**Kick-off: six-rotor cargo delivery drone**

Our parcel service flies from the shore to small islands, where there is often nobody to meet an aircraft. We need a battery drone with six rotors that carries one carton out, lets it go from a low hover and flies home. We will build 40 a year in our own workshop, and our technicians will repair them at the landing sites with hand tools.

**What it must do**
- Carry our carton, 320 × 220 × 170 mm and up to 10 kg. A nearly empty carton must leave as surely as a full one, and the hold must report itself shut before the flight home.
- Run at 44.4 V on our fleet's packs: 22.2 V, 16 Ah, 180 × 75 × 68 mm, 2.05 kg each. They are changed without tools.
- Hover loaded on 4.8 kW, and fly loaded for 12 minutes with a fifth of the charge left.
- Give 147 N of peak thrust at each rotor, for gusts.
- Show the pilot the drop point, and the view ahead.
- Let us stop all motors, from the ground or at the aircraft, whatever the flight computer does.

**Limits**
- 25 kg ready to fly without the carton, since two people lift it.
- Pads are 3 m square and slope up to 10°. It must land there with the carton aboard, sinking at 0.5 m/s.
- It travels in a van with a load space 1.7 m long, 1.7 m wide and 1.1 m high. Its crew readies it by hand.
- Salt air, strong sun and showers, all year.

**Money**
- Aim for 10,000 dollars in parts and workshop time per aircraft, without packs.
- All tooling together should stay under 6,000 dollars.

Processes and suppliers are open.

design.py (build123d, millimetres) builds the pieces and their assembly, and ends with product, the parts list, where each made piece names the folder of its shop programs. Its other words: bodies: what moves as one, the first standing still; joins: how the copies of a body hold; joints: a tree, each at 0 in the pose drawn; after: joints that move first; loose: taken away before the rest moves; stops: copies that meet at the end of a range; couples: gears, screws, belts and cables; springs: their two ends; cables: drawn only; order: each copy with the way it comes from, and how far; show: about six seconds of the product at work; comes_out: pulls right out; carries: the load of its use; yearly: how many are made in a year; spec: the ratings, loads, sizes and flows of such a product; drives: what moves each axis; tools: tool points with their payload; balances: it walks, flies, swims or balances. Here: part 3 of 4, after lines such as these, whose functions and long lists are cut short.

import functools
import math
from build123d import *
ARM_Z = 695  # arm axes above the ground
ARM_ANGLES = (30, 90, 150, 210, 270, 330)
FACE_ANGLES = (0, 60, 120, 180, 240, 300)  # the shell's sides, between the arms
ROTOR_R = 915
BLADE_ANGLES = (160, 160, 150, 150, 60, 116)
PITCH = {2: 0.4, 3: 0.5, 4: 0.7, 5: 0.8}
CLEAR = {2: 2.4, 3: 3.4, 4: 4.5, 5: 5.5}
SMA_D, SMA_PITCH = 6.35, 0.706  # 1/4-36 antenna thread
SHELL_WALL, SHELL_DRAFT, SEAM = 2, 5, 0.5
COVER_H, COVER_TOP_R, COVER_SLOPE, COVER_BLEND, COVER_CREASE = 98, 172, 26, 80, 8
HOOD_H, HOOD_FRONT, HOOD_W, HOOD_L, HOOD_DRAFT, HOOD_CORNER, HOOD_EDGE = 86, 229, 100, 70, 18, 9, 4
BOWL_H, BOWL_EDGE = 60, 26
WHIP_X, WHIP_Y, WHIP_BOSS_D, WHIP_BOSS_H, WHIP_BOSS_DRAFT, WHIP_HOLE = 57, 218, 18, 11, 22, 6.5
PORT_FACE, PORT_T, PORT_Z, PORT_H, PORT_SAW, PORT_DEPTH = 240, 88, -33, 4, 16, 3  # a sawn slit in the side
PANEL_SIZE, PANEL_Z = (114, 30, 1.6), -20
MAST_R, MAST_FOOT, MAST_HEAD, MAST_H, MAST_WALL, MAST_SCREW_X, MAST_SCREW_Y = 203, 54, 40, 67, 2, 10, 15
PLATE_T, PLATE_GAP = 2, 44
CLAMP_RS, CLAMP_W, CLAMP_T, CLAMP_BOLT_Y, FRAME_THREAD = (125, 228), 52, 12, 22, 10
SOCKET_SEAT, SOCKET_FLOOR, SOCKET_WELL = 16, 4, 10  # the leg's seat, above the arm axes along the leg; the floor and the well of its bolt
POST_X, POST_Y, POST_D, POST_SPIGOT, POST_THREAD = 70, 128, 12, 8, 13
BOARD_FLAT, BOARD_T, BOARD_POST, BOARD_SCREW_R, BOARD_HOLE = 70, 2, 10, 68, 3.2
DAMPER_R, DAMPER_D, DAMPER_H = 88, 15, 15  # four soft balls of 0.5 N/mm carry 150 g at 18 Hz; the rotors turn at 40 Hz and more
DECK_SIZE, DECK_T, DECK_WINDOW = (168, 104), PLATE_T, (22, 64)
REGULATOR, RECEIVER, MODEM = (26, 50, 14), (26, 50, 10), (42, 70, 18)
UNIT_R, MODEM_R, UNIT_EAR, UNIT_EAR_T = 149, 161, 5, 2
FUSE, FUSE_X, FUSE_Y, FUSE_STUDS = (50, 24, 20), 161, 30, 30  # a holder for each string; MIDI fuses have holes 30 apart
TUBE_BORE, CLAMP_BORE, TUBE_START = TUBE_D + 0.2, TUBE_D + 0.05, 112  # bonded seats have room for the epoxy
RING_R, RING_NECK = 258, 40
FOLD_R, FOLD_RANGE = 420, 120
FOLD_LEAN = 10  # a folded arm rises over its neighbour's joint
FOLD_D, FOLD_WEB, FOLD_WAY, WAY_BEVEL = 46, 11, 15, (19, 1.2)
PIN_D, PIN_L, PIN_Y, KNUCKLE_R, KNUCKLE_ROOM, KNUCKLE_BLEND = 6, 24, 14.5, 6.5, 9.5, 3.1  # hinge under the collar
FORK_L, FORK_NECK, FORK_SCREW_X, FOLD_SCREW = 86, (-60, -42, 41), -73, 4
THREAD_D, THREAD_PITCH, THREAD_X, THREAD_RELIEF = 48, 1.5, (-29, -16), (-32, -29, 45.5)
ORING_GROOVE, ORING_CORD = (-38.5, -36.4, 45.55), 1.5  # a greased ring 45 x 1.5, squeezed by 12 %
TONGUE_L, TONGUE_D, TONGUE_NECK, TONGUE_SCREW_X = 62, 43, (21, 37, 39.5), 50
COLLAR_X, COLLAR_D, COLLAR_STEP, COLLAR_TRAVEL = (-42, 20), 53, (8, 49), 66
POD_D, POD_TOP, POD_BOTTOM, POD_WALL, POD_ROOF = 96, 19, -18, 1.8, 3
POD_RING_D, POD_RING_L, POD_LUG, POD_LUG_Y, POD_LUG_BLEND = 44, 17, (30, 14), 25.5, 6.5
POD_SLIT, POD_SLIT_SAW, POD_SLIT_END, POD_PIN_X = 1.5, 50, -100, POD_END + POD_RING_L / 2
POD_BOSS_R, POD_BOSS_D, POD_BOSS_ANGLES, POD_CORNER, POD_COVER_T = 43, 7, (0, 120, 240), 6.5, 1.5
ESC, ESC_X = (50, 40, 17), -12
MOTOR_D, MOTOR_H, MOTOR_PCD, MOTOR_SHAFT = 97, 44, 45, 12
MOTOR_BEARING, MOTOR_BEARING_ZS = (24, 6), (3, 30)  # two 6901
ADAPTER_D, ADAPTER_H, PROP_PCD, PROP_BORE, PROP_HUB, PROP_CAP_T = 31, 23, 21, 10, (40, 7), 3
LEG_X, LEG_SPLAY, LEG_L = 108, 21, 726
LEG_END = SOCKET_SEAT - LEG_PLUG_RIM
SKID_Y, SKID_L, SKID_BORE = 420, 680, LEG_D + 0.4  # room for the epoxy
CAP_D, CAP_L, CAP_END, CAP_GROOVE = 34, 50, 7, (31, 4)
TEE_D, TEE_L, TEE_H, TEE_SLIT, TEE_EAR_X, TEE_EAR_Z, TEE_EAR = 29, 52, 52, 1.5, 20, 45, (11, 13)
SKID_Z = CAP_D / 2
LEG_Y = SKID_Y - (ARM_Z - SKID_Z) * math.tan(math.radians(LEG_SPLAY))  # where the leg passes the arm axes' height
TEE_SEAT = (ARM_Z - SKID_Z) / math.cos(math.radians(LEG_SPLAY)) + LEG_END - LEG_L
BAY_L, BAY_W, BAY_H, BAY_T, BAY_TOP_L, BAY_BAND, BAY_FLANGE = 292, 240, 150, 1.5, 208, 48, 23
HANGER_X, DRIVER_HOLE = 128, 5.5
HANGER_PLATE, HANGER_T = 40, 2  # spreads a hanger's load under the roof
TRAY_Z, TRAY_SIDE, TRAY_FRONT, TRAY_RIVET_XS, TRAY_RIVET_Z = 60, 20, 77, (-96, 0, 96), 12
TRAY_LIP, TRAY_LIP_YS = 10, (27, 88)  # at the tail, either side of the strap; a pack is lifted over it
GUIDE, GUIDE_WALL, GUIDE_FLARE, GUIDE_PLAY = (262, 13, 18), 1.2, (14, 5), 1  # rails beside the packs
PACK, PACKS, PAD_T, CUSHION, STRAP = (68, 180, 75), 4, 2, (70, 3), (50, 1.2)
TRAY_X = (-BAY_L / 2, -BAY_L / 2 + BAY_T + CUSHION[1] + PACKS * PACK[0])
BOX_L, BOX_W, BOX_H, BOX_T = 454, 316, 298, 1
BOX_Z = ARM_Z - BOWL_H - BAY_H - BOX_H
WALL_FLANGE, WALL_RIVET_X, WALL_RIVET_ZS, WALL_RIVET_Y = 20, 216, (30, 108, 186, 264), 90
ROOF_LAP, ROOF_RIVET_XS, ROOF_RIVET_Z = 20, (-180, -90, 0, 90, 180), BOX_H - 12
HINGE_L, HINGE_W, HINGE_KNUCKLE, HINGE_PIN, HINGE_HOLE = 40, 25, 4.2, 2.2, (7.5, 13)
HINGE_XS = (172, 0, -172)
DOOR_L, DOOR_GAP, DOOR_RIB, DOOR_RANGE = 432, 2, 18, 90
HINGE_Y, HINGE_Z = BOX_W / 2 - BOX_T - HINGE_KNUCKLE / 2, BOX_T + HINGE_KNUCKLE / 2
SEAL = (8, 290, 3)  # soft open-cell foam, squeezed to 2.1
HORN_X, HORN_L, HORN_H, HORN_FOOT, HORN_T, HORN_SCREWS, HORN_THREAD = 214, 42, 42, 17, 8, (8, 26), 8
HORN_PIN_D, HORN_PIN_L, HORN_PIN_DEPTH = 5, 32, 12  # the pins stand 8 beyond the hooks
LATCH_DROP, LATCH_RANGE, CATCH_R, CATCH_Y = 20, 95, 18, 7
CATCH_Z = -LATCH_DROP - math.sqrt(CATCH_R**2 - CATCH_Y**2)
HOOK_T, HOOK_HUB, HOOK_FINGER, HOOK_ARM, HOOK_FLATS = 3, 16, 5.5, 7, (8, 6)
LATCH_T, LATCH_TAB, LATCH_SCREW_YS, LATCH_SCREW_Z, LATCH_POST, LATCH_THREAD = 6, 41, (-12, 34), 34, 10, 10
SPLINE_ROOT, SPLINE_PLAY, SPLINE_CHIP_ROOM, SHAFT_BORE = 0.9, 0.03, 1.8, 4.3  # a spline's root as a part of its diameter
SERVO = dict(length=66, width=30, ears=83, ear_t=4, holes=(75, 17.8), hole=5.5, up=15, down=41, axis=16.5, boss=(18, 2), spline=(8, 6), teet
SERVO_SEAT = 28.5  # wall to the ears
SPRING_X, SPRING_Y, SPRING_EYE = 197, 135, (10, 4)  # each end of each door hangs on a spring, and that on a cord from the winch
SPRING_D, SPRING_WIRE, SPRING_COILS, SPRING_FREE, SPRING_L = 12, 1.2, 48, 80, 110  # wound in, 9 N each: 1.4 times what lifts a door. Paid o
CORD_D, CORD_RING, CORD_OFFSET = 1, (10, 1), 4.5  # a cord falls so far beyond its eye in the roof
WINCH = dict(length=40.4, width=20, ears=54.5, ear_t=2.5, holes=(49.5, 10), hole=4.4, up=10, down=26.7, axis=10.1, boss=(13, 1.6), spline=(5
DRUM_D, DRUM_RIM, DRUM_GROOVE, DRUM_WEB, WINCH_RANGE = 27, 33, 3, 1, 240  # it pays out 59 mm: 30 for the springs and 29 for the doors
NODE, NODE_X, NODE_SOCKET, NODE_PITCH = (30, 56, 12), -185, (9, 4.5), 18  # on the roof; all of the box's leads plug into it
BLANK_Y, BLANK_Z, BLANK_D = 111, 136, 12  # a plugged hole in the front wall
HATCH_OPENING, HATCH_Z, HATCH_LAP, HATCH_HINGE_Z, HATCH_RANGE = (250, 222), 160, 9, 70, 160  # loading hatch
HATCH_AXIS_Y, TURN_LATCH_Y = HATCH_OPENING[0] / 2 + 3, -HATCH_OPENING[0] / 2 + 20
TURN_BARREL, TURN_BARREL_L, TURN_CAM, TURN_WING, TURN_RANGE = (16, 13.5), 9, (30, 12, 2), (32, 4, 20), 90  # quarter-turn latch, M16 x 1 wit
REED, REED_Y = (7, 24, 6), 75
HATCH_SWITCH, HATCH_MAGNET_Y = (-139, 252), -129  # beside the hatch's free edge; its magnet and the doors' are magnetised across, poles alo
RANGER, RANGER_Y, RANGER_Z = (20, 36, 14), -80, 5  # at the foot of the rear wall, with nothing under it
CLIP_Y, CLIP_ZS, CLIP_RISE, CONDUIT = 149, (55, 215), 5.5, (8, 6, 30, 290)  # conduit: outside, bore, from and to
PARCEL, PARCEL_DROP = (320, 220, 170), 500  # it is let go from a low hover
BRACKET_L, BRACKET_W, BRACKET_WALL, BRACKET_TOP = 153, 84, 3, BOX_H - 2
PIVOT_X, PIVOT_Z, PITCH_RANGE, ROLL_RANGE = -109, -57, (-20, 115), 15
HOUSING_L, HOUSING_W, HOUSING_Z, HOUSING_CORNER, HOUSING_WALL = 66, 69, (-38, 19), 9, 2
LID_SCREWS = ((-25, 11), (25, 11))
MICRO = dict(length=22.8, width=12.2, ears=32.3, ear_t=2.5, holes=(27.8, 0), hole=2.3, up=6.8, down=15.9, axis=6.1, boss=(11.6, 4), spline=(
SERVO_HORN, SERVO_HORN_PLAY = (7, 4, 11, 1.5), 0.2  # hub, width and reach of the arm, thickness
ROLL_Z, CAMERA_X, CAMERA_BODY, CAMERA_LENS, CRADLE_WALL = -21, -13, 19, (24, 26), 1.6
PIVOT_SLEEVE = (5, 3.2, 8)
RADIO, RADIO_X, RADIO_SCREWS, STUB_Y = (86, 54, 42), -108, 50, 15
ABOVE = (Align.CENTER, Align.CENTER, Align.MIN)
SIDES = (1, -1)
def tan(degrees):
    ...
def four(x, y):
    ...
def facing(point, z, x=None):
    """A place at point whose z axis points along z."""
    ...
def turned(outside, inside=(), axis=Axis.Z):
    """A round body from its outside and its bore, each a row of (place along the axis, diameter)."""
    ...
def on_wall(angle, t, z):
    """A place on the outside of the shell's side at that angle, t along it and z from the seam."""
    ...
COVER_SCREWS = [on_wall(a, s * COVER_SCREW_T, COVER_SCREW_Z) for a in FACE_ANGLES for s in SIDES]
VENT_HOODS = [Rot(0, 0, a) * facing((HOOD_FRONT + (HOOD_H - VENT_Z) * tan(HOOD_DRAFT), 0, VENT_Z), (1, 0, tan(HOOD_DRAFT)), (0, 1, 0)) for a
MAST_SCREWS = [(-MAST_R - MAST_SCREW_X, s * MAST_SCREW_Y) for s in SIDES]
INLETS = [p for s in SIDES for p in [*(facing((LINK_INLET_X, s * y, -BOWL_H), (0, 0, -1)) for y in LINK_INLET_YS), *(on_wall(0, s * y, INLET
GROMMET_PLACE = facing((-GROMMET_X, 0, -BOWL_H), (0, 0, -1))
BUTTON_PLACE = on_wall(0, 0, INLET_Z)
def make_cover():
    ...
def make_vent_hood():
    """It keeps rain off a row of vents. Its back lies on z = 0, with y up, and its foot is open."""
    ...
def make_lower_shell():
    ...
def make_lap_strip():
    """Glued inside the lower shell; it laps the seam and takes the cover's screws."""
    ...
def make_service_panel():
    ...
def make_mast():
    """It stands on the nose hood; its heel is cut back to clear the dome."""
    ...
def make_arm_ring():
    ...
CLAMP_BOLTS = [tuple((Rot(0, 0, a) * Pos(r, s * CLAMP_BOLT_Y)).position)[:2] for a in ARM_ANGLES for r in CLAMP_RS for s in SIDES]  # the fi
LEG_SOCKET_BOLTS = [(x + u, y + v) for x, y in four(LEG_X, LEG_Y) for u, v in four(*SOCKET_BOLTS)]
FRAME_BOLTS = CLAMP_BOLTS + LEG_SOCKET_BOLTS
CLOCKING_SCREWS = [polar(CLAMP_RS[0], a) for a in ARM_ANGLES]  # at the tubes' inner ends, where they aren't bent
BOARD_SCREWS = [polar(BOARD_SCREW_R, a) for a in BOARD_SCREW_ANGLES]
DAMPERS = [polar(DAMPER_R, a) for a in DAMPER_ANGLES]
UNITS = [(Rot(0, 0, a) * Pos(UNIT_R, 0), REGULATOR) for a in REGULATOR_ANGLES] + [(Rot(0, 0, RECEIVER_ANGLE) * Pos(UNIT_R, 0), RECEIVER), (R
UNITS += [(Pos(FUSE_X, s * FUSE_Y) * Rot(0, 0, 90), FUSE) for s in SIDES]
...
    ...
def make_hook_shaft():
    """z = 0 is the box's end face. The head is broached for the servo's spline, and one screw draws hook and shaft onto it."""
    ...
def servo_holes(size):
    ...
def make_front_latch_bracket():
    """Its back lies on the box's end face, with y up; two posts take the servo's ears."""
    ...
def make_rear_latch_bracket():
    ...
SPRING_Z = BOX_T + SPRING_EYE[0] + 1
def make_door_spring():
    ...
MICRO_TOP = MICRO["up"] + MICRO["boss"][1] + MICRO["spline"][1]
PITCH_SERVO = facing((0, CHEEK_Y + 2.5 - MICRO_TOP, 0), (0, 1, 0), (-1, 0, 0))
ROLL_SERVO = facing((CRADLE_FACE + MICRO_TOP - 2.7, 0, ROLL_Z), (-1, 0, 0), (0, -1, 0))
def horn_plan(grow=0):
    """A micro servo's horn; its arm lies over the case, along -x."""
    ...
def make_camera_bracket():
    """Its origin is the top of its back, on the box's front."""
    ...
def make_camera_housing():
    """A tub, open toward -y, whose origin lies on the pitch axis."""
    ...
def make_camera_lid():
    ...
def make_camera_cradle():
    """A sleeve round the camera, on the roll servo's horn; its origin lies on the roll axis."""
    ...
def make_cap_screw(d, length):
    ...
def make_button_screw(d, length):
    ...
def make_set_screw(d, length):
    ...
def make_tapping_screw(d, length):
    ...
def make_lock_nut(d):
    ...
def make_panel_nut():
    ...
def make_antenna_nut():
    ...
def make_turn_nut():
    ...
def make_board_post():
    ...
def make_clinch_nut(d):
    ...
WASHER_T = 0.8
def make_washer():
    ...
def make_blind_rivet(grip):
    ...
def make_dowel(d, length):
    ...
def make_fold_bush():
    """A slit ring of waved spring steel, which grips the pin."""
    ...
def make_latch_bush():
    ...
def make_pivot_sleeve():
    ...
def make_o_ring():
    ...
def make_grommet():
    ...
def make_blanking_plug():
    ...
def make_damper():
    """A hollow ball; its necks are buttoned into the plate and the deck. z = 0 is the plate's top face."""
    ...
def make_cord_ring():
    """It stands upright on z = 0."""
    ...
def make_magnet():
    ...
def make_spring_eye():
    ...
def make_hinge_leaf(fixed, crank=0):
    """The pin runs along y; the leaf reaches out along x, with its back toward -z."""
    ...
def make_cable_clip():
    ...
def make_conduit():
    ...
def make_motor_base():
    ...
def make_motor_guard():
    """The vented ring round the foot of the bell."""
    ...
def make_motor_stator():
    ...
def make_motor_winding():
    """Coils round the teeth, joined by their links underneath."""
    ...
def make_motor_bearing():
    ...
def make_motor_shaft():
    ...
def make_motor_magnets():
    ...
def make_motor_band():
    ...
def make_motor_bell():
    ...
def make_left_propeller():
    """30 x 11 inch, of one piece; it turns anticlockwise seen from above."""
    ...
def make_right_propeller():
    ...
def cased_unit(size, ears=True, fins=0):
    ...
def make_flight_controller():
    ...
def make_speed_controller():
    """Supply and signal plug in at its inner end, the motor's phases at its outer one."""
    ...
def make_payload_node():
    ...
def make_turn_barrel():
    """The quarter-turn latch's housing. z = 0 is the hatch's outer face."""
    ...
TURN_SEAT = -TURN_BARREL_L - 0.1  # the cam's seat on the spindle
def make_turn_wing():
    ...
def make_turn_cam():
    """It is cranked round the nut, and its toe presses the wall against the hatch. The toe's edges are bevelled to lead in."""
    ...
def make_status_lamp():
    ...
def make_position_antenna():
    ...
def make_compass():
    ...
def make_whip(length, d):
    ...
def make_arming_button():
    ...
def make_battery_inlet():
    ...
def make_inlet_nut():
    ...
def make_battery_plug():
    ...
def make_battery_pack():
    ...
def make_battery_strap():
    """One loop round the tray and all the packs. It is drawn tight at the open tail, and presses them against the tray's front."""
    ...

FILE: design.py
def make_servo_case(size, low=None, high=None):
    """The ears' underside lies on z = 0 and the output on the z axis. low and high give one of the case's three parts."""
    middle, (boss, rise) = size["axis"] - size["length"] / 2, size["boss"]
    with BuildPart() as case:
        with BuildSketch(Plane.XY.offset(-size["down"])):
            with Locations((middle, 0)):
                RectangleRounded(size["length"], size["width"], 0.08 * size["width"])
        extrude(amount=size["down"] + size["up"])
        with BuildSketch():
            with Locations((middle, 0)):
                RectangleRounded(size["ears"], size["width"], 0.08 * size["width"])
            with Locations(servo_holes(size)):
                Circle(size["hole"] / 2, mode=Mode.SUBTRACT)
        extrude(amount=size["ear_t"])
        Cylinder(boss / 2, size["up"] + rise, align=ABOVE)
        with Locations((0, 0, size["up"] + rise)):
            Hole(size["spline"][0] / 2 + 0.05, 2.05)
        if low is not None:
            with Locations((0, 0, low)):
                Box(4 * size["length"], 2 * size["width"], high - low, align=ABOVE, mode=Mode.INTERSECT)
    return case.part


def make_servo_output(size, thread, horn=False):
    (d, length), foot = size["spline"], size["up"] + size["boss"][1]
    with BuildPart() as output:
        if horn:
            add(turned([(foot - 2, d), (foot + length, d)]))
            extrude(Pos(0, 0, foot + length) * horn_plan(), amount=-SERVO_HORN[3])
        else:
            add(turned([(foot - 2, d + 0.04), (foot, d + 0.04)]))
            extrude(Pos(0, 0, foot) * spline(size), amount=length)
        with Locations((0, 0, foot + length)):
            Hole(thread / 2, length + 1.5)
    return output.part


WINCH_TOP = WINCH["up"] + WINCH["boss"][1] + WINCH["spline"][1]
DRUM_FOOT = WINCH_TOP - WINCH["spline"][1] + 0.5
DRUM_GROOVES = [DRUM_FOOT + DRUM_WEB + DRUM_GROOVE / 2 + k * (DRUM_GROOVE + DRUM_WEB) for k in range(2)]


def make_winch_drum():
    """It lies as on its servo. Two cords wind side by side in each groove."""
    top = DRUM_GROOVES[-1] + DRUM_GROOVE / 2 + DRUM_WEB
    grooves = [(z + s * DRUM_GROOVE / 2, d) for z in DRUM_GROOVES for s, d in ((-1, DRUM_RIM), (-1, DRUM_D), (1, DRUM_D), (1, DRUM_RIM))]
    with BuildPart() as drum:
        add(turned([(DRUM_FOOT, DRUM_RIM), *grooves, (top, DRUM_RIM)], [(DRUM_FOOT, CLEAR[3]), (WINCH_TOP + 2, CLEAR[3]), (WINCH_TOP + 2, DRUM_D - 4), (top, DRUM_D - 4)]))
        extrude(Pos(0, 0, WINCH_TOP) * spline(WINCH, SPLINE_PLAY), amount=DRUM_FOOT - WINCH_TOP, mode=Mode.SUBTRACT)
    return drum.part


def make_camera():
    lens, reach = CAMERA_LENS
    with BuildPart() as camera:
        Box(CAMERA_BODY + 0.3, CAMERA_BODY + 0.3, CAMERA_BODY)
        add(turned([(-reach, lens), (-14, lens), (-CAMERA_BODY / 2, 14)], [(-reach, lens - 3), (2 - reach, lens - 6), (1 - reach, 0), (-CAMERA_BODY / 2, 0)]))
    return camera.part


STUB_Z = 10


def make_video_radio():
    length, width, height = RADIO
    with BuildPart() as radio:
        with BuildSketch():
            RectangleRounded(length, width, 6)
        extrude(amount=height)
        chamfer(radio.edges().group_by(Axis.Z)[-1], 5)
        with Locations([(s * RADIO_SCREWS / 2, 0) for s in SIDES]):
            Hole(3 / 2, 7)
        with Locations([facing((-length / 2, s * STUB_Y, STUB_Z), (-1, 0, 0)) for s in SIDES]):
            Cylinder(SMA_D / 2, 7, align=ABOVE)
    return radio.part


def make_stub_antenna():
    """z runs out of its socket; the rod is turned up, along -y."""
    with BuildPart() as stub:
        add(turned([(0, 9), (10, 9), (10, 7), (34, 7)]))
        Hole(SMA_D / 2, 7)
        with Locations(facing((0, 4, 32), (0, -1, 0))):
            add(turned([(0, 8), (6, 11), (48, 11), (50, 8)]))
    return stub.part


def make_range_finder():
    with BuildPart() as ranger:
        add(cased_unit(RANGER, ears=False))
        with Locations([(0, s * RANGER[1] / 4) for s in SIDES]):
            Hole(5, 2)
    return ranger.part


def make_parcel():
    with BuildPart() as parcel:
        Box(*PARCEL, align=ABOVE)
        fillet(parcel.edges(), 3)
    return parcel.part


# ---------------------------------------------------------------- where the copies lie

UP, DOWN = (0, 0, 1), (0, 0, -1)
FLIP = Rot(180, 0, 0)
HUB = Pos(0, 0, ARM_Z)
LOWER, UPPER = HUB * Pos(0, 0, -PLATE_GAP / 2), HUB * Pos(0, 0, PLATE_GAP / 2 + PLATE_T)  # the plates' top faces
BOARD = LOWER * Pos(0, 0, BOARD_POST)
DECK = UPPER * Pos(0, 0, DAMPER_H)
ARMS = [HUB * Rot(0, 0, a) for a in ARM_ANGLES]
FOLDS = [arm * Pos(FOLD_R, 0) * Rot(FOLD_LEAN, 0, 0) for arm in ARMS]
PODS = [arm * Pos(ROTOR_R, 0) for arm in ARMS]
POD_FLOORS = [pod * Pos(0, 0, POD_BOTTOM) for pod in PODS]
MOTORS = [pod * Pos(0, 0, POD_TOP) for pod in PODS]
ROTORS = [motor * Rot(0, 0, blade - arm) for motor, blade, arm in zip(MOTORS, BLADE_ANGLES, ARM_ANGLES)]
ADAPTERS = [rotor * Pos(0, 0, MOTOR_H) for rotor in ROTORS]
PROPS = [adapter * Pos(0, 0, ADAPTER_H) for adapter in ADAPTERS]
CAPS = [prop * Pos(0, 0, PROP_HUB[1]) for prop in PROPS]
GREEN_PODS, BLUE_PODS = (2, 3), (0, 1, 4, 5)

SOCKETS = [HUB * Pos(x, y) * Rot(0, 0, 0 if y > 0 else 180) for x, y in four(LEG_X, LEG_Y)]
LEGS = [socket * LEG_IN_SOCKET for socket in SOCKETS]
TEES = [leg * Pos(0, 0, LEG_END - LEG_L - TEE_SEAT) for leg in LEGS]
WHIPS = [HUB * facing((x, y, -BOWL_H - WHIP_BOSS_H), DOWN) for x, y in four(WHIP_X, WHIP_Y)]
MAST = HUB * Pos(-MAST_R, 0, HOOD_H)

BAY = Pos(0, 0, BOX_Z + BOX_H)
BOTH = [Rot(0, 0, 0), Rot(0, 0, 180)]
TRAY = BAY * Pos(0, 0, TRAY_Z)
BOX = Pos(0, 0, BOX_Z)
DOORS = [BOX * turn for turn in BOTH]
WALLS = [door * Pos(-BOX_L / 2, 0) for door in DOORS]  # front, rear
LATCHES = [BOX * facing((s * BOX_L / 2, 0, -LATCH_DROP), (s, 0, 0), (0, s, 0)) for s in (-1, 1)]
SERVOS = [latch * facing((0, 0, SERVO_SEAT + SERVO["ear_t"]), DOWN, (s, 0, 0)) for latch, s in zip(LATCHES, SIDES)]
HORNS = [door * facing((s * HORN_X, CATCH_Y, 0), (0, -s, 0), (s, 0, 0)) for door in DOORS for s in SIDES]
DOOR_HINGES = [door * Pos(x, HINGE_Y, HINGE_Z) for door in DOORS for x in HINGE_XS]
HATCH_HINGES = [BOX * Pos(BOX_L / 2 + HINGE_KNUCKLE / 2, HATCH_AXIS_Y, HATCH_Z + s * HATCH_HINGE_Z) for s in SIDES]
SPRINGS = [BOX * Pos(*p, SPRING_Z) for p in four(SPRING_X, SPRING_Y)]
DOOR_EYES = [BOX * Pos(*p, BOX_T) for p in four(SPRING_X, SPRING_Y)]
ROOF_EYES = [BAY * Pos(*p, -BOX_T) * Rot(0, 0, a) * FLIP for p, a in zip(CORD_EYES, CORD_ANGLES)]
WINCH_PLACE, NODE_PLACE = BAY * Pos(0, 0, WINCH["ear_t"]) * FLIP, BAY * Pos(NODE_X, 0)
HATCH = BOX * facing((BOX_L / 2, 0, 0), (1, 0, 0), (0, 1, 0))
TURN_LATCH = HATCH * Pos(TURN_LATCH_Y, HATCH_Z, BOX_T)
LATCH_SCREWS = [latch * Pos(-s * y, LATCH_SCREW_Z) for latch, s in zip(LATCHES, SIDES) for y in LATCH_SCREW_YS]
HANGERS = [BAY * Pos(*p, -BOX_T) * FLIP for p in four(HANGER_X, POST_Y)]
CONDUITS = [wall * Pos(-CLIP_RISE, CLIP_Y) for wall in WALLS]
BRACKET = WALLS[0] * Pos(0, 0, BRACKET_TOP)
GIMBAL = BRACKET * Pos(PIVOT_X, 0, PIVOT_Z)
CRADLE = GIMBAL * Pos(CAMERA_X, 0, ROLL_Z)
RADIO_PLACE = BRACKET * Pos(RADIO_X, 0)

PLACES = {
    "Lower plate": [LOWER * Pos(0, 0, -PLATE_T)],
    "Upper plate": [UPPER * Pos(0, 0, -PLATE_T)],
    "Root clamp": [arm * facing((r, 0, 0), (1, 0, 0), (0, 1, 0)) for arm in ARMS for r in CLAMP_RS],
    "Leg socket": SOCKETS,
    "Frame bolt": [LOWER * Pos(*p, -PLATE_T) * FLIP for p in FRAME_BOLTS] + [UPPER * Pos(p) for p in CLAMP_BOLTS[1::2] + LEG_SOCKET_BOLTS],
    "Clamp screw": [UPPER * Pos(p) for p in CLAMP_BOLTS[::2]],
    "Clocking screw": [UPPER * Pos(p) for p in CLOCKING_SCREWS],
    "Bay post": [HUB * Pos(*p, SHELL_WALL - BOWL_H) for p in four(POST_X, POST_Y)],
    "Post screw": [LOWER * Pos(p) for p in four(POST_X, POST_Y)] + [BAY * Pos(x, y, BAY_H - BAY_T * (1 + (x < 0))) * FLIP for x, y in four(POST_X, POST_Y)],
    "Board post": [LOWER * Pos(p) for p in BOARD_SCREWS],
    "Power board": [BOARD],
    "Board screw": [LOWER * Pos(*p, -PLATE_T) * FLIP for p in BOARD_SCREWS] + [BOARD * Pos(*p, BOARD_T) for p in BOARD_SCREWS],
    "Damper": [UPPER * Pos(p) for p in DAMPERS],
    "Controller deck": [DECK],
    "Flight controller": [DECK * Pos(0, 0, DECK_T)],
    "Avionics regulator": [UPPER * UNITS[0][0]],
    "Camera regulator": [UPPER * UNITS[1][0]],
    "Servo regulator": [UPPER * UNITS[2][0]],
    "Receiver": [UPPER * UNITS[3][0]],
    "Modem": [UPPER * UNITS[4][0]],
    "Fuse holder": [UPPER * place for place, _ in UNITS[5:]],
    "Plate nut": [UPPER * Pos(*p, -PLATE_T) * FLIP for p in UNIT_SCREWS],
    "Deck nut": [DECK * Pos(p) * FLIP for p in CONTROLLER_SCREWS],
    "Unit screw": [UPPER * Pos(*p, UNIT_EAR_T) for p in UNIT_SCREWS] + [DECK * Pos(*p, DECK_T + UNIT_EAR_T) for p in CONTROLLER_SCREWS],

    "Cover": [HUB],
    "Vent hood": [HUB * p for p in VENT_HOODS],
    "Lower shell": [HUB],
    "Lap strip": [HUB * Rot(0, 0, a) for a in FACE_ANGLES],
    "Cover screw": [HUB * p for p in COVER_SCREWS],
    "Service panel": [HUB * on_wall(PORT_FACE, 0, PANEL_Z)],
    "Mast": [MAST],
    "Mast screw": [HUB * Pos(*p, HOOD_H - SHELL_WALL) * FLIP for p in MAST_SCREWS],
    "Compass": [MAST * Pos(0, 0, MAST_H)],
    "Position antenna": [HUB * Pos(0, 0, COVER_H)],

    "Arming button": [HUB * BUTTON_PLACE],
    "Panel nut": [HUB * Pos(0, 0, COVER_H - SHELL_WALL) * FLIP, HUB * BUTTON_PLACE * Pos(0, 0, -SHELL_WALL) * FLIP],
    "Long whip": WHIPS[1::2],
    "Short whip": WHIPS[::2],
    "Antenna nut": [whip * Pos(0, 0, -SHELL_WALL) * FLIP for whip in WHIPS],
    "Grommet": [HUB * GROMMET_PLACE],
    "Battery inlet": [HUB * p for p in INLETS],
    "Inlet nut": [HUB * p * Pos(0, 0, -SHELL_WALL) * FLIP for p in INLETS],
    "Battery plug": [HUB * p for p in INLETS],

    "Inner tube": [arm * Pos(TUBE_START, 0) for arm in ARMS],
    "Arm ring": [arm * facing((RING_R, 0, 0), (1, 0, 0)) for arm in ARMS],
    "Fold fork": FOLDS,
    "Fold tongue": FOLDS,
    "Fold collar": FOLDS,
    "Fold pin": [fold * Pos(0, PIN_Y, -PIN_L / 2) for fold in FOLDS],
    "Fold bush": [fold * facing((0, PIN_Y, 0), (0, 0, s)) for fold in FOLDS for s in SIDES],
    "Fold O-ring": [fold * facing((sum(ORING_GROOVE[:2]) / 2, 0, 0), (1, 0, 0)) for fold in FOLDS],
    "Fork screw": [fold * Pos(FORK_SCREW_X, 0, FOLD_D / 2 - 0.5) for fold in FOLDS],
    "Tongue screw": [fold * Pos(TONGUE_SCREW_X, 0, TONGUE_D / 2 - 0.1) for fold in FOLDS],
    "Outer tube": [arm * Pos(FOLD_R + FOLD_WEB, 0) for arm in ARMS],
    "Pod": PODS,
    "Pinch screw": [pod * Pos(*POD_PINCH, POD_LUG[1] / 2) for pod in PODS],
    "Pod screw": [pod * Pos(POD_PIN_X, 0, -POD_RING_D / 2) * FLIP for pod in PODS],
    "Pod cover": [floor * Pos(0, 0, -POD_COVER_T) for floor in POD_FLOORS],
    "Pod cover screw": [floor * Pos(*p, -POD_COVER_T) * FLIP for floor in POD_FLOORS for p in POD_SCREWS],
    "Speed controller": [floor * Pos(ESC_X, 0) for floor in POD_FLOORS],
    "Green lamp": [POD_FLOORS[k] * Pos(p) for k in GREEN_PODS for p in LAMPS],
    "Blue lamp": [POD_FLOORS[k] * Pos(p) for k in BLUE_PODS for p in LAMPS],
    "Motor base": MOTORS,
    "Motor guard": MOTORS,
    "Motor stator": MOTORS,
    "Motor winding": MOTORS,
    "Motor bearing": [motor * Pos(0, 0, z) for motor in MOTORS for z in MOTOR_BEARING_ZS],
    "Motor shaft": ROTORS,
    "Motor magnets": ROTORS,
    "Motor band": ROTORS,
    "Motor bell": ROTORS,
    "Motor screw": [motor * Pos(*p, -POD_ROOF) * FLIP for motor in MOTORS for p in MOTOR_SCREWS],
    "Silver adapter": ADAPTERS[::2],
    "Red adapter": ADAPTERS[1::2],
    "Left propeller": PROPS[::2],
    "Right propeller": PROPS[1::2],
    "Silver cap": CAPS[::2],
    "Red cap": CAPS[1::2],
    "Propeller screw": [cap * Pos(*p, PROP_CAP_T) for cap in CAPS for p in PROP_SCREWS],

    "Leg": [leg * facing((0, 0, LEG_END), (0, 1, 0), DOWN) for leg in LEGS],
    "Leg plug": [leg * facing((0, 0, SOCKET_SEAT), DOWN) for leg in LEGS],
    "Leg bolt": [leg * Pos(0, 0, SOCKET_SEAT + SOCKET_FLOOR) for leg in LEGS],
    "Tee": TEES,
    "Tee bolt": [tee * facing((s * TEE_EAR_X, TEE_EAR[1] / 2, TEE_EAR_Z), (0, 1, 0)) for tee in TEES for s in SIDES],
    "Tee nut": [tee * facing((s * TEE_EAR_X, -TEE_EAR[1] / 2, TEE_EAR_Z), (0, -1, 0)) for tee in TEES for s in SIDES],
    "Skid": [Pos(CAP_END - SKID_L / 2, s * SKID_Y, SKID_Z) for s in SIDES],
    "Front skid cap": [facing((-SKID_L / 2, s * SKID_Y, SKID_Z), (1, 0, 0)) for s in SIDES],
    "Rear skid cap": [facing((SKID_L / 2, s * SKID_Y, SKID_Z), (-1, 0, 0)) for s in SIDES],

    "Bay side": [BAY * turn * Pos(0, BAY_W / 2) for turn in BOTH],
    "Bay end": [BAY * turn * Pos(-BAY_L / 2, 0) for turn in BOTH],
    "Battery tray": [TRAY],
    "Bay brace": [BAY],
    "Bay rivet": [BAY * facing((x, s * BAY_W / 2, z), (0, s, 0)) for s in SIDES for x, z in BAND_RIVETS + TRAY_RIVETS] + [TRAY * Pos(*p, BAY_T) for p in END_RIVETS],
    "Brace rivet": [TRAY * facing((TRAY_X[0] - BAY_T, y, z), (-1, 0, 0)) for y, z in BRACE_RIVETS],
    "Clinch nut": [BAY * Pos(*p, BAY_T) for p in four(HANGER_X, POST_Y)],
    "Pack cushion": [TRAY * facing((TRAY_X[0] + BAY_T, 0, BAY_T + PAD_T + PACK[2] / 2), (1, 0, 0), (0, 1, 0))],
    "Pack guide": [TRAY * Pos(sum(PACK_XS) / PACKS, 0, BAY_T) * turn * Pos(0, PACK[1] / 2 + GUIDE_PLAY) for turn in BOTH],
    "Tray pad": [TRAY * Pos(0, 0, BAY_T)],
    "Battery pack": [TRAY * Pos(x, 0, BAY_T + PAD_T) for x in PACK_XS],
    "Battery strap": [TRAY],
    "Hanger screw": [plate * Pos(0, 0, HANGER_T) for plate in HANGERS],

    "Box roof": [BOX],
    "Box side": [door * facing((0, BOX_W / 2 - BOX_T, 0), (0, 1, 0), (-1, 0, 0)) for door in DOORS],
    "Roof rivet": [door * facing((x, BOX_W / 2 + BOX_T, ROOF_RIVET_Z), (0, 1, 0)) for door in DOORS for x in ROOF_RIVET_XS],
    "Hanger plate": HANGERS,
    "Front wall": WALLS[:1],
    "Rear wall": WALLS[1:],
    "Sill": WALLS,
    "Wall rivet": [BOX * facing((x, s * BOX_W / 2, z), (0, s, 0)) for s in SIDES for x in (WALL_RIVET_X, -WALL_RIVET_X) for z in WALL_RIVET_ZS] + [BAY * Pos(p) for p in four(WALL_RIVET_X, WALL_RIVET_Y)],
    "Door seal": [door * Pos(SEAL[0] / 2 - DOOR_L / 2, 0, HINGE_Z - SEAL[2]) for door in DOORS],
    "Door": DOORS,
    "Door hinge fixed leaf": [hinge * facing((0, 0, 0), (0, -1, 0), UP) for hinge in DOOR_HINGES],
    "Door hinge moving leaf": [hinge * facing((0, 0, 0), UP, (0, -1, 0)) for hinge in DOOR_HINGES],
    "Hinge rivet": [door * facing((x, BOX_W / 2, HINGE_Z + HINGE_HOLE[0]), (0, 1, 0)) for door in DOORS for x in DOOR_HINGE_HOLES]
    + [HATCH_HINGES[0] * facing((BOX_T - HINGE_KNUCKLE / 2, HINGE_HOLE[0], z - HATCH_Z - HATCH_HINGE_Z), (1, 0, 0)) for z in HATCH_HINGE_HOLES],
    "Door rivet": [door * Pos(x, HINGE_Y - HINGE_HOLE[0]) * FLIP for door in DOORS for x in DOOR_HINGE_HOLES],
    "Door horn": HORNS,
    "Horn screw": [door * Pos(x, CATCH_Y, BOX_T) for door in DOORS for x in HORN_SCREW_XS],
    "Horn pin": [horn * facing((-HORN_PIN_DEPTH, CATCH_Z, 0), (1, 0, 0)) for horn in HORNS],
    "Door eye": DOOR_EYES,
    "Door eye nut": [eye * Pos(0, 0, -BOX_T) * FLIP for eye in DOOR_EYES],
    "Roof eye": ROOF_EYES,
    "Roof eye nut": [eye * Pos(0, 0, -BOX_T) * FLIP for eye in ROOF_EYES],
    "Blanking plug": [WALLS[0] * facing((0, BLANK_Y, BLANK_Z), (-1, 0, 0))],
    "Door spring": SPRINGS,
    "Cord ring": [spring * Pos(0, 0, SPRING_L) for spring in SPRINGS],
    "Winch servo case": [WINCH_PLACE],
    "Winch servo output": [WINCH_PLACE],
    "Winch drum": [WINCH_PLACE],
    "Drum screw": [WINCH_PLACE * Pos(0, 0, WINCH_TOP + 2)],
    "Winch screw": [BAY * Pos(*p, WINCH["ear_t"]) for p in servo_holes(WINCH)],
    "Winch nut": [BAY * Pos(*p, -BOX_T) * FLIP for p in servo_holes(WINCH)],
    "Payload node": [NODE_PLACE],
    "Door magnet": [BOX * Pos(5 - DOOR_L / 2, s * REED_Y) * FLIP for s in SIDES],
    "Door switch": [WALLS[0] * Pos(2 + REED[0] / 2, s * REED_Y, HINGE_Z - REED[2]) for s in SIDES],
    "Front latch bracket": LATCHES[:1],
    "Rear latch bracket": LATCHES[1:],
    "Latch screw": [place * Pos(0, 0, LATCH_T) for place in LATCH_SCREWS],
    "Latch nut": [place * Pos(0, 0, -BOX_T) * FLIP for place in LATCH_SCREWS],
    "Latch bush": [latch * FLIP for latch in LATCHES],
    "Hook shaft": LATCHES,
    "Latch hook": [latch * Pos(0, 0, SHAFT_SHOULDER - HOOK_T) for latch in LATCHES],
    "Hook washer": [latch * Pos(0, 0, SHAFT_SHOULDER - HOOK_T) * FLIP for latch in LATCHES],
    "Hook screw": [latch * Pos(0, 0, SHAFT_SHOULDER - HOOK_T - WASHER_T) * FLIP for latch in LATCHES],
    "Latch servo gear case": SERVOS,
    "Latch servo motor case": SERVOS,
    "Latch servo end cap": SERVOS,
    "Latch servo output": [latch * Pos(0, 0, SERVO_SEAT + SERVO["ear_t"]) * FLIP for latch in LATCHES],
    "Servo screw": [servo * Pos(p) * FLIP for servo in SERVOS for p in servo_holes(SERVO)],
    "Hatch": [HATCH],
    "Hatch magnet": [HATCH * Pos(HATCH_MAGNET_Y, HATCH_SWITCH[1], BOX_T)],
    "Hatch switch": [HATCH * Pos(*HATCH_SWITCH)],
    "Hatch hinge fixed leaf": [hinge * facing((0, 0, 0), (1, 0, 0), (0, 1, 0)) for hinge in HATCH_HINGES],
    "Hatch hinge moving leaf": [hinge * facing((0, 0, 0), (1, 0, 0), (0, -1, 0)) for hinge in HATCH_HINGES],
    "Hatch rivet": [BOX * facing((BOX_L / 2 + 2 * BOX_T, HATCH_AXIS_Y - HINGE_HOLE[0], z), (1, 0, 0)) for z in HATCH_HINGE_HOLES],
    "Hatch latch barrel": [TURN_LATCH],
    "Hatch latch nut": [TURN_LATCH * Pos(0, 0, -BOX_T) * FLIP],
    "Hatch latch wing": [TURN_LATCH],
    "Hatch latch cam": [TURN_LATCH],
    "Cam screw": [TURN_LATCH * Pos(0, 0, TURN_SEAT - TURN_CAM[2]) * FLIP],
    "Range finder": [BOX * Pos(BOX_L / 2 + RANGER[0] / 2, RANGER_Y, RANGER_Z)],
    "Cable clip": [wall * facing((0, CLIP_Y, z), (-1, 0, 0), (0, 1, 0)) for wall in WALLS for z in CLIP_ZS],
    "Conduit": CONDUITS,
    "Parcel": [BOX * Pos(0, 0, BOX_T)],

    "Camera bracket": [BRACKET],
    "Bracket screw": [WALLS[0] * facing((BOX_T, y, z), (1, 0, 0)) for y, z in BRACKET_SCREWS],
    "Video radio": [RADIO_PLACE],
    "Radio screw": [RADIO_PLACE * Pos(s * RADIO_SCREWS / 2, 0, -BRACKET_WALL) * FLIP for s in SIDES],
    "Stub antenna": [RADIO_PLACE * facing((-RADIO[0] / 2, s * STUB_Y, STUB_Z), (-1, 0, 0), (0, 1, 0)) for s in SIDES],
    "Camera housing": [GIMBAL],
    "Camera lid": [GIMBAL],
    "Lid screw": [GIMBAL * facing((x, -HOUSING_W / 2, z), (0, -1, 0)) for x, z in LID_SCREWS],
    "Gimbal servo case": [GIMBAL * PITCH_SERVO, GIMBAL * ROLL_SERVO],
    "Gimbal servo output": [GIMBAL * PITCH_SERVO, GIMBAL * ROLL_SERVO],
    "Gimbal servo screw": [GIMBAL * PITCH_SERVO * Pos(p) * FLIP for p in servo_holes(MICRO)],
    "Spline screw": [GIMBAL * servo * Pos(0, 0, MICRO_TOP + 1.5) for servo in (PITCH_SERVO, ROLL_SERVO)],
    "Pivot sleeve": [GIMBAL * facing((0, -HOUSING_W / 2, 0), (0, -1, 0))],
    "Pivot screw": [GIMBAL * facing((0, -HOUSING_W / 2 - PIVOT_SLEEVE[2], 0), (0, -1, 0))],
    "Camera cradle": [CRADLE],
    "Camera": [CRADLE],
}


def placed(name, piece):
    return [place * piece for place in PLACES[name]]


if __name__ == "__main__":
    assembly = Compound(children=[
        *placed("Lower plate", make_lower_plate()),  # Lower plate
        *placed("Upper plate", make_upper_plate()),  # Upper plate
        *placed("Root clamp", make_root_clamp()),  # Root clamp
        *placed("Leg socket", make_leg_socket()),  # Leg socket
        *placed("Frame bolt", make_button_screw(4, 10)),  # Frame bolt
        *placed("Clamp screw", make_cap_screw(4, 25)),  # Clamp screw
        *placed("Clocking screw", make_button_screw(4, 8)),  # Clocking screw
        *placed("Bay post", make_bay_post()),  # Bay post
        *placed("Post screw", make_button_screw(5, 12)),  # Post screw
        *placed("Board post", make_board_post()),  # Board post
        *placed("Power board", make_power_board()),  # Power board
        *placed("Board screw", make_button_screw(3, 6)),  # Board screw
        *placed("Damper", make_damper()),  # Damper
        *placed("Controller deck", make_controller_deck()),  # Controller deck
        *placed("Flight controller", make_flight_controller()),  # Flight controller
        *placed("Avionics regulator", cased_unit(REGULATOR, fins=7)),  # Avionics regulator
        *placed("Camera regulator", cased_unit(REGULATOR, fins=7)),  # Camera regulator
        *placed("Servo regulator", cased_unit(REGULATOR, fins=7)),  # Servo regulator
        *placed("Receiver", cased_unit(RECEIVER)),  # Receiver
        *placed("Modem", cased_unit(MODEM)),  # Modem
        *placed("Fuse holder", cased_unit(FUSE)),  # Fuse holder
        *placed("Plate nut", make_clinch_nut(3)),  # Plate nut
        *placed("Deck nut", make_clinch_nut(3)),  # Deck nut
        *placed("Unit screw", make_button_screw(3, 6)),  # Unit screw
        *placed("Vent hood", make_vent_hood()),  # Vent hood
        *placed("Cover", make_cover()),  # Cover
        *placed("Lower shell", make_lower_shell()),  # Lower shell
        *placed("Lap strip", make_lap_strip()),  # Lap strip
        *placed("Cover screw", make_tapping_screw(2.9, 9.5)),  # Cover screw
        *placed("Service panel", make_service_panel()),  # Service panel
        *placed("Mast", make_mast()),  # Mast
        *placed("Mast screw", make_tapping_screw(2.9, 9.5)),  # Mast screw
        *placed("Compass", make_compass()),  # Compass
        *placed("Position antenna", make_position_antenna()),  # Position antenna
        *placed("Arming button", make_arming_button()),  # Arming button
        *placed("Panel nut", make_panel_nut()),  # Panel nut
        *placed("Long whip", make_whip(290, 16)),  # Long whip
        *placed("Short whip", make_whip(160, 14)),  # Short whip
        *placed("Antenna nut", make_antenna_nut()),  # Antenna nut
        *placed("Grommet", make_grommet()),  # Grommet
        *placed("Battery inlet", make_battery_inlet()),  # Battery inlet
        *placed("Inlet nut", make_inlet_nut()),  # Inlet nut
        *placed("Battery plug", make_battery_plug()),  # Battery plug
        *placed("Inner tube", make_inner_tube()),  # Inner tube
        *placed("Arm ring", make_arm_ring()),  # Arm ring
        *placed("Fold fork", make_fold_fork()),  # Fold fork
        *placed("Fold tongue", make_fold_tongue()),  # Fold tongue
        *placed("Fold collar", make_fold_collar()),  # Fold collar
        *placed("Fold pin", make_dowel(PIN_D, PIN_L)),  # Fold pin
        *placed("Fold bush", make_fold_bush()),  # Fold bush
        *placed("Fold O-ring", make_o_ring()),  # Fold O-ring
        *placed("Fork screw", make_set_screw(FOLD_SCREW, 6)),  # Fork screw
        *placed("Tongue screw", make_set_screw(FOLD_SCREW, 5)),  # Tongue screw
        *placed("Outer tube", make_outer_tube()),  # Outer tube
        *placed("Pod", make_pod()),  # Pod
        *placed("Pinch screw", make_cap_screw(4, 14)),  # Pinch screw
        *placed("Pod screw", make_button_screw(4, 6)),  # Pod screw
        *placed("Pod cover", make_pod_cover()),  # Pod cover
        *placed("Pod cover screw", make_button_screw(3, 8)),  # Pod cover screw
        *placed("Speed controller", make_speed_controller()),  # Speed controller
        *placed("Green lamp", make_status_lamp()),  # Green lamp
        *placed("Blue lamp", make_status_lamp()),  # Blue lamp
        *placed("Motor base", make_motor_base()),  # Motor base
        *placed("Motor guard", make_motor_guard()),  # Motor guard
        *placed("Motor stator", make_motor_stator()),  # Motor stator
        *placed("Motor winding", make_motor_winding()),  # Motor winding
        *placed("Motor bearing", make_motor_bearing()),  # Motor bearing
        *placed("Motor shaft", make_motor_shaft()),  # Motor shaft
        *placed("Motor magnets", make_motor_magnets()),  # Motor magnets
        *placed("Motor band", make_motor_band()),  # Motor band
        *placed("Motor bell", make_motor_bell()),  # Motor bell
        *placed("Motor screw", make_cap_screw(4, 10)),  # Motor screw
        *placed("Silver adapter", make_hub_adapter()),  # Silver adapter
        *placed("Red adapter", make_hub_adapter()),  # Red adapter
        *placed("Left propeller", make_left_propeller()),  # Left propeller
        *placed("Right propeller", make_right_propeller()),  # Right propeller
        *placed("Silver cap", make_hub_cap()),  # Silver cap
        *placed("Red cap", make_hub_cap()),  # Red cap
        *placed("Propeller screw", make_button_screw(4, 40)),  # Propeller screw
        *placed("Leg", make_leg()),  # Leg
        *placed("Leg plug", make_leg_plug()),  # Leg plug
        *placed("Leg bolt", make_cap_screw(5, 16)),  # Leg bolt
        *placed("Tee", make_tee()),  # Tee
        *placed("Tee bolt", make_cap_screw(4, 20)),  # Tee bolt
        *placed("Tee nut", make_lock_nut(4)),  # Tee nut
        *placed("Skid", make_skid()),  # Skid
        *placed("Front skid cap", make_skid_cap()),  # Front skid cap
        *placed("Rear skid cap", make_skid_cap()),  # Rear skid cap
        *placed("Bay side", make_bay_side()),  # Bay side
        *placed("Bay end", make_bay_end()),  # Bay end
        *placed("Battery tray", make_battery_tray()),  # Battery tray
        *placed("Bay rivet", make_blind_rivet(2 * BAY_T)),  # Bay rivet
        *placed("Bay brace", make_bay_brace()),  # Bay brace
        *placed("Brace rivet", make_blind_rivet(2 * BAY_T)),  # Brace rivet
        *placed("Pack guide", make_pack_guide()),  # Pack guide
        *placed("Pack cushion", make_pack_cushion()),  # Pack cushion
        *placed("Tray pad", make_tray_pad()),  # Tray pad
        *placed("Battery pack", make_battery_pack()),  # Battery pack
        *placed("Battery strap", make_battery_strap()),  # Battery strap
        *placed("Hanger screw", make_cap_screw(5, 8)),  # Hanger screw
        *placed("Box roof", make_box_roof()),  # Box roof
        *placed("Box side", make_box_side()),  # Box side
        *placed("Roof rivet", make_blind_rivet(2 * BOX_T)),  # Roof rivet
        *placed("Hanger plate", make_hanger_plate()),  # Hanger plate
        *placed("Clinch nut", make_clinch_nut(5)),  # Clinch nut
        *placed("Front wall", make_front_wall()),  # Front wall
        *placed("Rear wall", make_rear_wall()),  # Rear wall
        *placed("Sill", make_sill()),  # Sill
        *placed("Wall rivet", make_blind_rivet(2 * BOX_T)),  # Wall rivet
        *placed("Door seal", make_door_seal()),  # Door seal
        *placed("Door", make_door()),  # Door
        *placed("Door hinge fixed leaf", make_hinge_leaf(True)),  # Door hinge fixed leaf
        *placed("Door hinge moving leaf", make_hinge_leaf(False)),  # Door hinge moving leaf
        *placed("Hinge rivet", make_blind_rivet(2 * BOX_T)),  # Hinge rivet
        *placed("Door rivet", make_blind_rivet(2 * BOX_T)),  # Door rivet
        *placed("Door horn", make_door_horn()),  # Door horn
        *placed("Horn screw", make_button_screw(3, 8)),  # Horn screw
        *placed("Horn pin", make_dowel(HORN_PIN_D, HORN_PIN_L)),  # Horn pin
        *placed("Door eye", make_spring_eye()),  # Door eye
        *placed("Door eye nut", make_lock_nut(4)),  # Door eye nut
        *placed("Roof eye", make_spring_eye()),  # Roof eye
        *placed("Roof eye nut", make_lock_nut(4)),  # Roof eye nut
        *placed("Blanking plug", make_blanking_plug()),  # Blanking plug
        *placed("Door spring", make_door_spring()),  # Door spring
        *placed("Cord ring", make_cord_ring()),  # Cord ring
        *placed("Winch servo case", make_servo_case(WINCH)),  # Winch servo case
        *placed("Winch servo output", make_servo_output(WINCH, 3)),  # Winch servo output
        *placed("Winch drum", make_winch_drum()),  # Winch drum
        *placed("Drum screw", make_button_screw(3, 6)),  # Drum screw
        *placed("Winch screw", make_button_screw(4, 10)),  # Winch screw
        *placed("Winch nut", make_lock_nut(4)),  # Winch nut
        *placed("Payload node", make_payload_node()),  # Payload node
        *placed("Door magnet", make_magnet()),  # Door magnet
        *placed("Door switch", cased_unit(REED, ears=False)),  # Door switch
        *placed("Front latch bracket", make_front_latch_bracket()),  # Front latch bracket
        *placed("Rear latch bracket", make_rear_latch_bracket()),  # Rear latch bracket
        *placed("Latch screw", make_button_screw(4, 10)),  # Latch screw
        *placed("Latch nut", make_clinch_nut(4)),  # Latch nut
        *placed("Latch bush", make_latch_bush()),  # Latch bush
        *placed("Hook shaft", make_hook_shaft()),  # Hook shaft
        *placed("Latch hook", make_latch_hook()),  # Latch hook
        *placed("Hook washer", make_washer()),  # Hook washer
        *placed("Hook screw", make_button_screw(4, 20)),  # Hook screw
        *placed("Latch servo gear case", make_servo_case(SERVO, -1, SERVO["down"])),  # Latch servo gear case
        *placed("Latch servo motor case", make_servo_case(SERVO, 5 - SERVO["down"], -1)),  # Latch servo motor case
        *placed("Latch servo end cap", make_servo_case(SERVO, -SERVO["down"], 5 - SERVO["down"])),  # Latch servo end cap
        *placed("Latch servo output", make_servo_output(SERVO, 4)),  # Latch servo output
        *placed("Servo screw", make_cap_screw(5, 12)),  # Servo screw
        *placed("Hatch magnet", make_magnet()),  # Hatch magnet
        *placed("Hatch switch", cased_unit(REED, ears=False)),  # Hatch switch
        *placed("Hatch", make_hatch()),  # Hatch
        *placed("Hatch hinge fixed leaf", make_hinge_leaf(True)),  # Hatch hinge fixed leaf
        *placed("Hatch hinge moving leaf", make_hinge_leaf(False, BOX_T)),  # Hatch hinge moving leaf
        *placed("Hatch rivet", make_blind_rivet(2 * BOX_T)),  # Hatch rivet
        *placed("Hatch latch barrel", make_turn_barrel()),  # Hatch latch barrel
        *placed("Hatch latch nut", make_turn_nut()),  # Hatch latch nut
        *placed("Hatch latch wing", make_turn_wing()),  # Hatch latch wing
        *placed("Hatch latch cam", make_turn_cam()),  # Hatch latch cam
        *placed("Cam screw", make_button_screw(4, 8)),  # Cam screw
        *placed("Range finder", make_range_finder()),  # Range finder
        *placed("Cable clip", make_cable_clip()),  # Cable clip
        *placed("Conduit", make_conduit()),  # Conduit
        *placed("Parcel", make_parcel()),  # Parcel
        *placed("Camera bracket", make_camera_bracket()),  # Camera bracket
        *placed("Bracket screw", make_tapping_screw(3.5, 13)),  # Bracket screw
        *placed("Video radio", make_video_radio()),  # Video radio
        *placed("Radio screw", make_button_screw(3, 8)),  # Radio screw
        *placed("Stub antenna", make_stub_antenna()),  # Stub antenna
        *placed("Camera housing", make_camera_housing()),  # Camera housing
        *placed("Camera lid", make_camera_lid()),  # Camera lid
        *placed("Lid screw", make_tapping_screw(2.2, 9.5)),  # Lid screw
        *placed("Gimbal servo case", make_servo_case(MICRO)),  # Gimbal servo case
        *placed("Gimbal servo output", make_servo_output(MICRO, 2, horn=True)),  # Gimbal servo output
        *placed("Gimbal servo screw", make_tapping_screw(2.2, 6.5)),  # Gimbal servo screw
        *placed("Spline screw", make_cap_screw(2, 5)),  # Spline screw
        *placed("Pivot sleeve", make_pivot_sleeve()),  # Pivot sleeve
        *placed("Pivot screw", make_tapping_screw(2.9, 16)),  # Pivot screw
        *placed("Camera cradle", make_camera_cradle()),  # Camera cradle
        *placed("Camera", make_camera()),  # Camera
    ])


def made(folder, material, finish, **more):
    return {"folder": folder, "material": material, "finish": finish, **more}


def unit(name, material, finish, grams, **more):
    return {"bought": name, "material": material, "finish": finish, "grams": grams, **more}


def carbon_tube(d, wall, length, work):
    grams = round(math.pi * (d - wall) * wall * length * 1.55e-3)
    return unit(f"roll-wrapped carbon tube {d:g} x {d - 2 * wall:g}, ground to h8, {length:g} long, {work} by its supplier", "carbon fibre", "#26282e plastic", grams)


def standard(name, finish="blackened steel"):
    return {"bought": name, "finish": finish}


def thread(d, start, end, pitch=None, male=False):
    return {"male": male, "d": d, "pitch": pitch or PITCH[d], "from": list(start), "to": list(end)}


def spline_thread(size, d):
    top = size["up"] + size["boss"][1] + size["spline"][1]
    return thread(d, (0, 0, top), (0, 0, top - size["spline"][1] - 1.5))


def copies(name, *numbers):
    """The copies of a piece: all, or those with these numbers."""
    return [f"{name}-{n}" for n in numbers or range(1, len(PLACES[name]) + 1)]


def share(k, groups, *names):
    """The copies that belong to the k-th of so many like groups."""
    return [copy for name in names for n in [len(PLACES[name]) // groups] for copy in copies(name)[k * n:(k + 1) * n]]


def place_of(copy):
    name, _, number = copy.rpartition("-")
    return PLACES[name][int(number) - 1]


def point(place, x=0, y=0, z=0):
    return [round(v, 3) for v in (place * Pos(x, y, z)).position]


def way(place, x=0, y=0, z=1):
    return [round(v, 6) for v in (place * Pos(x, y, z)).position - place.position]


def put(names, side, travel=30):
    return {"put": [names] if isinstance(names, str) else names, "from": list(side), "travel": travel}


def along_axis(names, travel=20, sign=1):
    """Steps for screws, nuts, rivets and pins, each of which comes in along its own axis."""
    sides = {}
    for copy in names:
        sides.setdefault(tuple(way(place_of(copy), z=sign)), []).append(copy)
    return [put(group, side, travel) for side, group in sides.items()]


def hinge(name, on, place, axis, span=None, **more):
    return {"name": name, "type": "hinge", "on": on, "moves": name, "at": point(place), "axis": list(axis), **({"range": list(span)} if span else {}), **more}

def cable(d, colour, *corners):
    """A cable by its corners, each a point or (body, point); every corner is rounded to a bend of 3.3 diameters."""
    corners = [c if isinstance(c[0], str) else ("frame", c) for c in corners]
    points = [Vector(*p) for _, p in corners]
    runs = [(b - a).normalized() for a, b in zip(points, points[1:])]
    through = [(corners[0][0], points[0], runs[0])]
    for (body, _), corner, before, after in zip(corners[1:], points[1:], runs, runs[1:]):
        back = 3.3 * d * tan(before.get_angle(after) / 2)
        through += [(body, corner - before * back, before), (body, corner + after * back, after)] if back > 0.5 else [(body, corner, after)]
    through.append((corners[-1][0], points[-1], runs[-1]))
    return {"d": d, "finish": f"{colour} rubber", "through": [[body, [round(v, 2) for v in p], [round(v, 4) for v in run]] for body, p, run in through]}


SIX, TWO = range(6), range(2)
STAINLESS = "stainless steel"
ALLOY, SHEET = "aluminium 6061-T6", "aluminium 5052-H32"
BLACK, BRIGHT, RED, WHITE, YELLOW = "#26282e anodised aluminium", "aluminium", "#b0281a anodised aluminium", "#dfe4e4 paint", "#d8c010 plastic"
MOTOR = "brushless outrunner motor 8120, 120 KV, 36N40P, 48 V, 50 milliohm, 6 N m peak"
WINCH_SERVO, QUARTER_TURN = "hobby servo standard 65 g, digital, 270 deg, 6 V, 2.6 N m", "quarter-turn wing latch with detents, M16 x 1, grip 2, zinc"
LATCH_SERVO, GIMBAL_SERVO = "hobby servo large 150 g, 66 x 30, 6 V, 2.4 N m, with position output", "hobby servo micro 13 g, metal gears, 6 V, 0.18 N m"
DOOR_HINGE, HATCH_HINGE = "butt hinge 40 x 25 x 1, stainless steel", "cranked butt hinge 40 x 25 x 1, offset 1, stainless steel"
BLIND_RIVET = unit("ISO 15977 blind rivet 3.2 x 6, aluminium", "aluminium AlMg3.5", BRIGHT, 0.34, set=True)
STATOR_PARTS, ROTOR_PARTS = ("Motor base", "Motor guard", "Motor stator", "Motor winding", "Motor bearing"), ("Motor shaft", "Motor magnets", "Motor band", "Motor bell")
SERVO_CASE = ("Latch servo gear case", "Latch servo motor case", "Latch servo end cap")
SPACER = [f"{('Silver', 'Red')[k % 2]} adapter-{k // 2 + 1}" for k in SIX]
PROPELLER = [f"{('Left', 'Right')[k % 2]} propeller-{k // 2 + 1}" for k in SIX]
HUB_CAP = [f"{('Silver', 'Red')[k % 2]} cap-{k // 2 + 1}" for k in SIX]
POD_LAMPS = [share(pods.index(k), len(pods), name) for k in SIX for name, pods in (("Green lamp", GREEN_PODS), ("Blue lamp", BLUE_PODS)) if k in pods]
ENDS, DOOR_NAMES = ("front latch", "rear latch"), ("right door", "left door")
LATCH_BRACKET = ("Front latch bracket-1", "Rear latch bracket-1")
COLLAR_TURN = 360 * COLLAR_TRAVEL / THREAD_PITCH
CORDS, CORD_RATE = [f"cord {n + 1}" for n in range(len(SPRINGS))], math.pi * (DRUM_D + CORD_D) / 360
UNHOOKED = dict.fromkeys(ENDS, LATCH_RANGE)
OPENED = {**UNHOOKED, **dict.fromkeys(DOOR_NAMES, DOOR_RANGE)}
DROP = ((0.9, 80, 33, 25), (0.6, 140, 58, 64), (0.6, WINCH_RANGE, 85, BOX_Z))  # seconds, the winch's angle, the doors' balance there, and the parcel's fall


def parked(k, across):
    """The rotor's angle at which its blades lie so many degrees across its arm."""
    return {f"rotor {k + 1}": (ARM_ANGLES[k] + across - BLADE_ANGLES[k]) % 180}


def block_steps(name, first, count):
    """Each clamp or socket is screwed to the lower plate before the next is set down."""
    return [step for n, block in enumerate(copies(name)) for step in (put(block, UP), put(copies("Frame bolt")[first + n * count:][:count], DOWN))]


def pack_step(k):
    """A pack is lifted over the tray's lip, and slid home."""
    slide = PACK_XS[-1] - PACK_XS[k]
    return {"put": [f"Battery pack-{k + 1}"], "path": [[slide, 0, 0]] * (slide > 0) + [[0, 0, TRAY_LIP - BAY_T - PAD_T + 0.5], [BAY_L / 2 + PACK[0], 0, 0]]}


def arm_steps(k):
    n, out, pin = k + 1, way(ARMS[k], 1, 0, 0), way(FOLDS[k])
    inward = [-v for v in out]
    return [
        {"group": f"pod floor {n}", "steps": [{"put": [f"Pod cover-{n}"]}, put([f"Speed controller-{n}", *POD_LAMPS[k]], UP)]},
        {"group": f"pod {n}", "steps": [{"put": [f"Pod-{n}"]}, put(share(k, 6, *STATOR_PARTS, *ROTOR_PARTS), UP), put(share(k, 6, "Motor screw"), DOWN, 50),
                                        put(f"@pod floor {n}", DOWN), put(share(k, 6, "Pod cover screw"), DOWN)]},
        {"group": f"arm {n}", "steps": [
            {"put": [f"Fold tongue-{n}"]}, *along_axis(share(k, 6, "Fold bush")), put(f"Fold fork-{n}", inward), put(f"Fold pin-{n}", pin, 40), put(f"Fold O-ring-{n}", out, 120),
            put(f"Inner tube-{n}", inward, 90), put(f"Outer tube-{n}", out, 70), put([f"Fork screw-{n}", f"Tongue screw-{n}"], pin), put(f"Arm ring-{n}", inward, 180),
            put(f"Fold collar-{n}", out, 490), put(f"@pod {n}", out, 60), put(f"Pinch screw-{n}", UP), put(f"Pod screw-{n}", DOWN)]}]


def latch_steps(k):
    n, out = k + 1, way(LATCHES[k])
    inward = [-v for v in out]
    return {"group": ENDS[k], "steps": [
        {"put": [LATCH_BRACKET[k]]}, put(f"Latch bush-{n}", inward), put(f"Hook shaft-{n}", out, 40), put(share(k, 2, *SERVO_CASE, "Latch servo output"), out, 40),
        put(share(k, 2, "Servo screw"), out, 60), put(f"Latch hook-{n}", inward), put(f"Hook washer-{n}", inward), put(f"Hook screw-{n}", inward, 40)]}


def door_steps(k):
    n = k + 1
    return {"group": DOOR_NAMES[k], "steps": [
        {"put": [f"Door-{n}"]}, put(share(k, 2, "Door hinge fixed leaf", "Door hinge moving leaf"), UP), put(share(k, 2, "Door rivet"), DOWN),
        put(share(k, 2, "Door horn") + [f"Door magnet-{n}"], DOWN), put(share(k, 2, "Horn screw"), UP), put(share(k, 2, "Door eye"), UP), put(share(k, 2, "Door eye nut"), DOWN), *along_axis(share(k, 2, "Horn pin"))]}


FORE, AFT, LEFT, RIGHT = (-1, 0, 0), (1, 0, 0), (0, -1, 0), (0, 1, 0)
# Screws in tapped holes and clinch nuts take medium thread locker, dowels take retaining compound, and the collars' threads, cones and O-rings are greased.
ORDER = [
    *[step for k in SIX for step in arm_steps(k)],
    {"group": "upper deck", "steps": [
        {"put": ["Upper plate-1"]}, put(copies("Plate nut"), DOWN), put(copies("Damper"), UP),
        put(["Avionics regulator-1", "Camera regulator-1", "Servo regulator-1", "Receiver-1", "Modem-1", *copies("Fuse holder")], UP), put(copies("Unit screw")[:-2], UP)]},
    {"group": "controller", "steps": [{"put": ["Controller deck-1"]}, put(copies("Deck nut"), DOWN), put("Flight controller-1", UP), put(copies("Unit screw")[-2:], UP)]},
    {"group": "lower shell", "steps": [
        {"put": ["Lower shell-1"]}, *along_axis(["Service panel-1", "Arming button-1", *copies("Long whip"), *copies("Short whip"), *copies("Grommet")], 30),
        *along_axis(["Panel nut-2", *copies("Antenna nut")]), *along_axis(copies("Battery inlet"), 30), *along_axis(copies("Inlet nut"))]},
    {"group": "cover", "steps": [{"put": ["Cover-1"]}, *along_axis(copies("Vent hood")), put(["Mast-1", "Position antenna-1"], UP), put([*copies("Mast screw"), "Panel nut-1"], DOWN), put("Compass-1", UP)]},
    *[{"group": f"bay side {k + 1}", "steps": [{"put": [f"Bay side-{k + 1}"]}, put(share(k, 2, "Clinch nut"), UP)]} for k in TWO],
    {"group": "bay", "steps": [
        {"put": ["Battery tray-1"]}, put("@bay side 1", RIGHT), put("@bay side 2", LEFT), put("Bay end-1", FORE, 50), put("Bay end-2", AFT, 50), *along_axis(copies("Bay rivet")),
        put(["Tray pad-1", *copies("Pack guide")], UP, 100), put("Pack cushion-1", AFT), put("Bay brace-1", FORE, 100), put(copies("Brace rivet"), FORE)]},
    *[{"group": f"leg {n}", "steps": [{"put": [f"Leg-{n}"]}, put(f"Leg plug-{n}", way(leg), 40)]} for n, leg in enumerate(LEGS, 1)],
    {"group": "roll unit", "steps": [
        {"put": ["Gimbal servo case-2", "Gimbal servo output-2"]}, put("Camera cradle-1", FORE), put("Spline screw-2", FORE), put("Camera-1", DOWN)]},
    {"group": "camera head", "steps": [
        {"put": ["Camera housing-1"]}, put(["Gimbal servo case-1", "Gimbal servo output-1"], LEFT, 80), put(copies("Gimbal servo screw"), LEFT, 80), put("@roll unit", LEFT, 70),
        put("Camera lid-1", LEFT), put(copies("Lid screw"), LEFT)]},
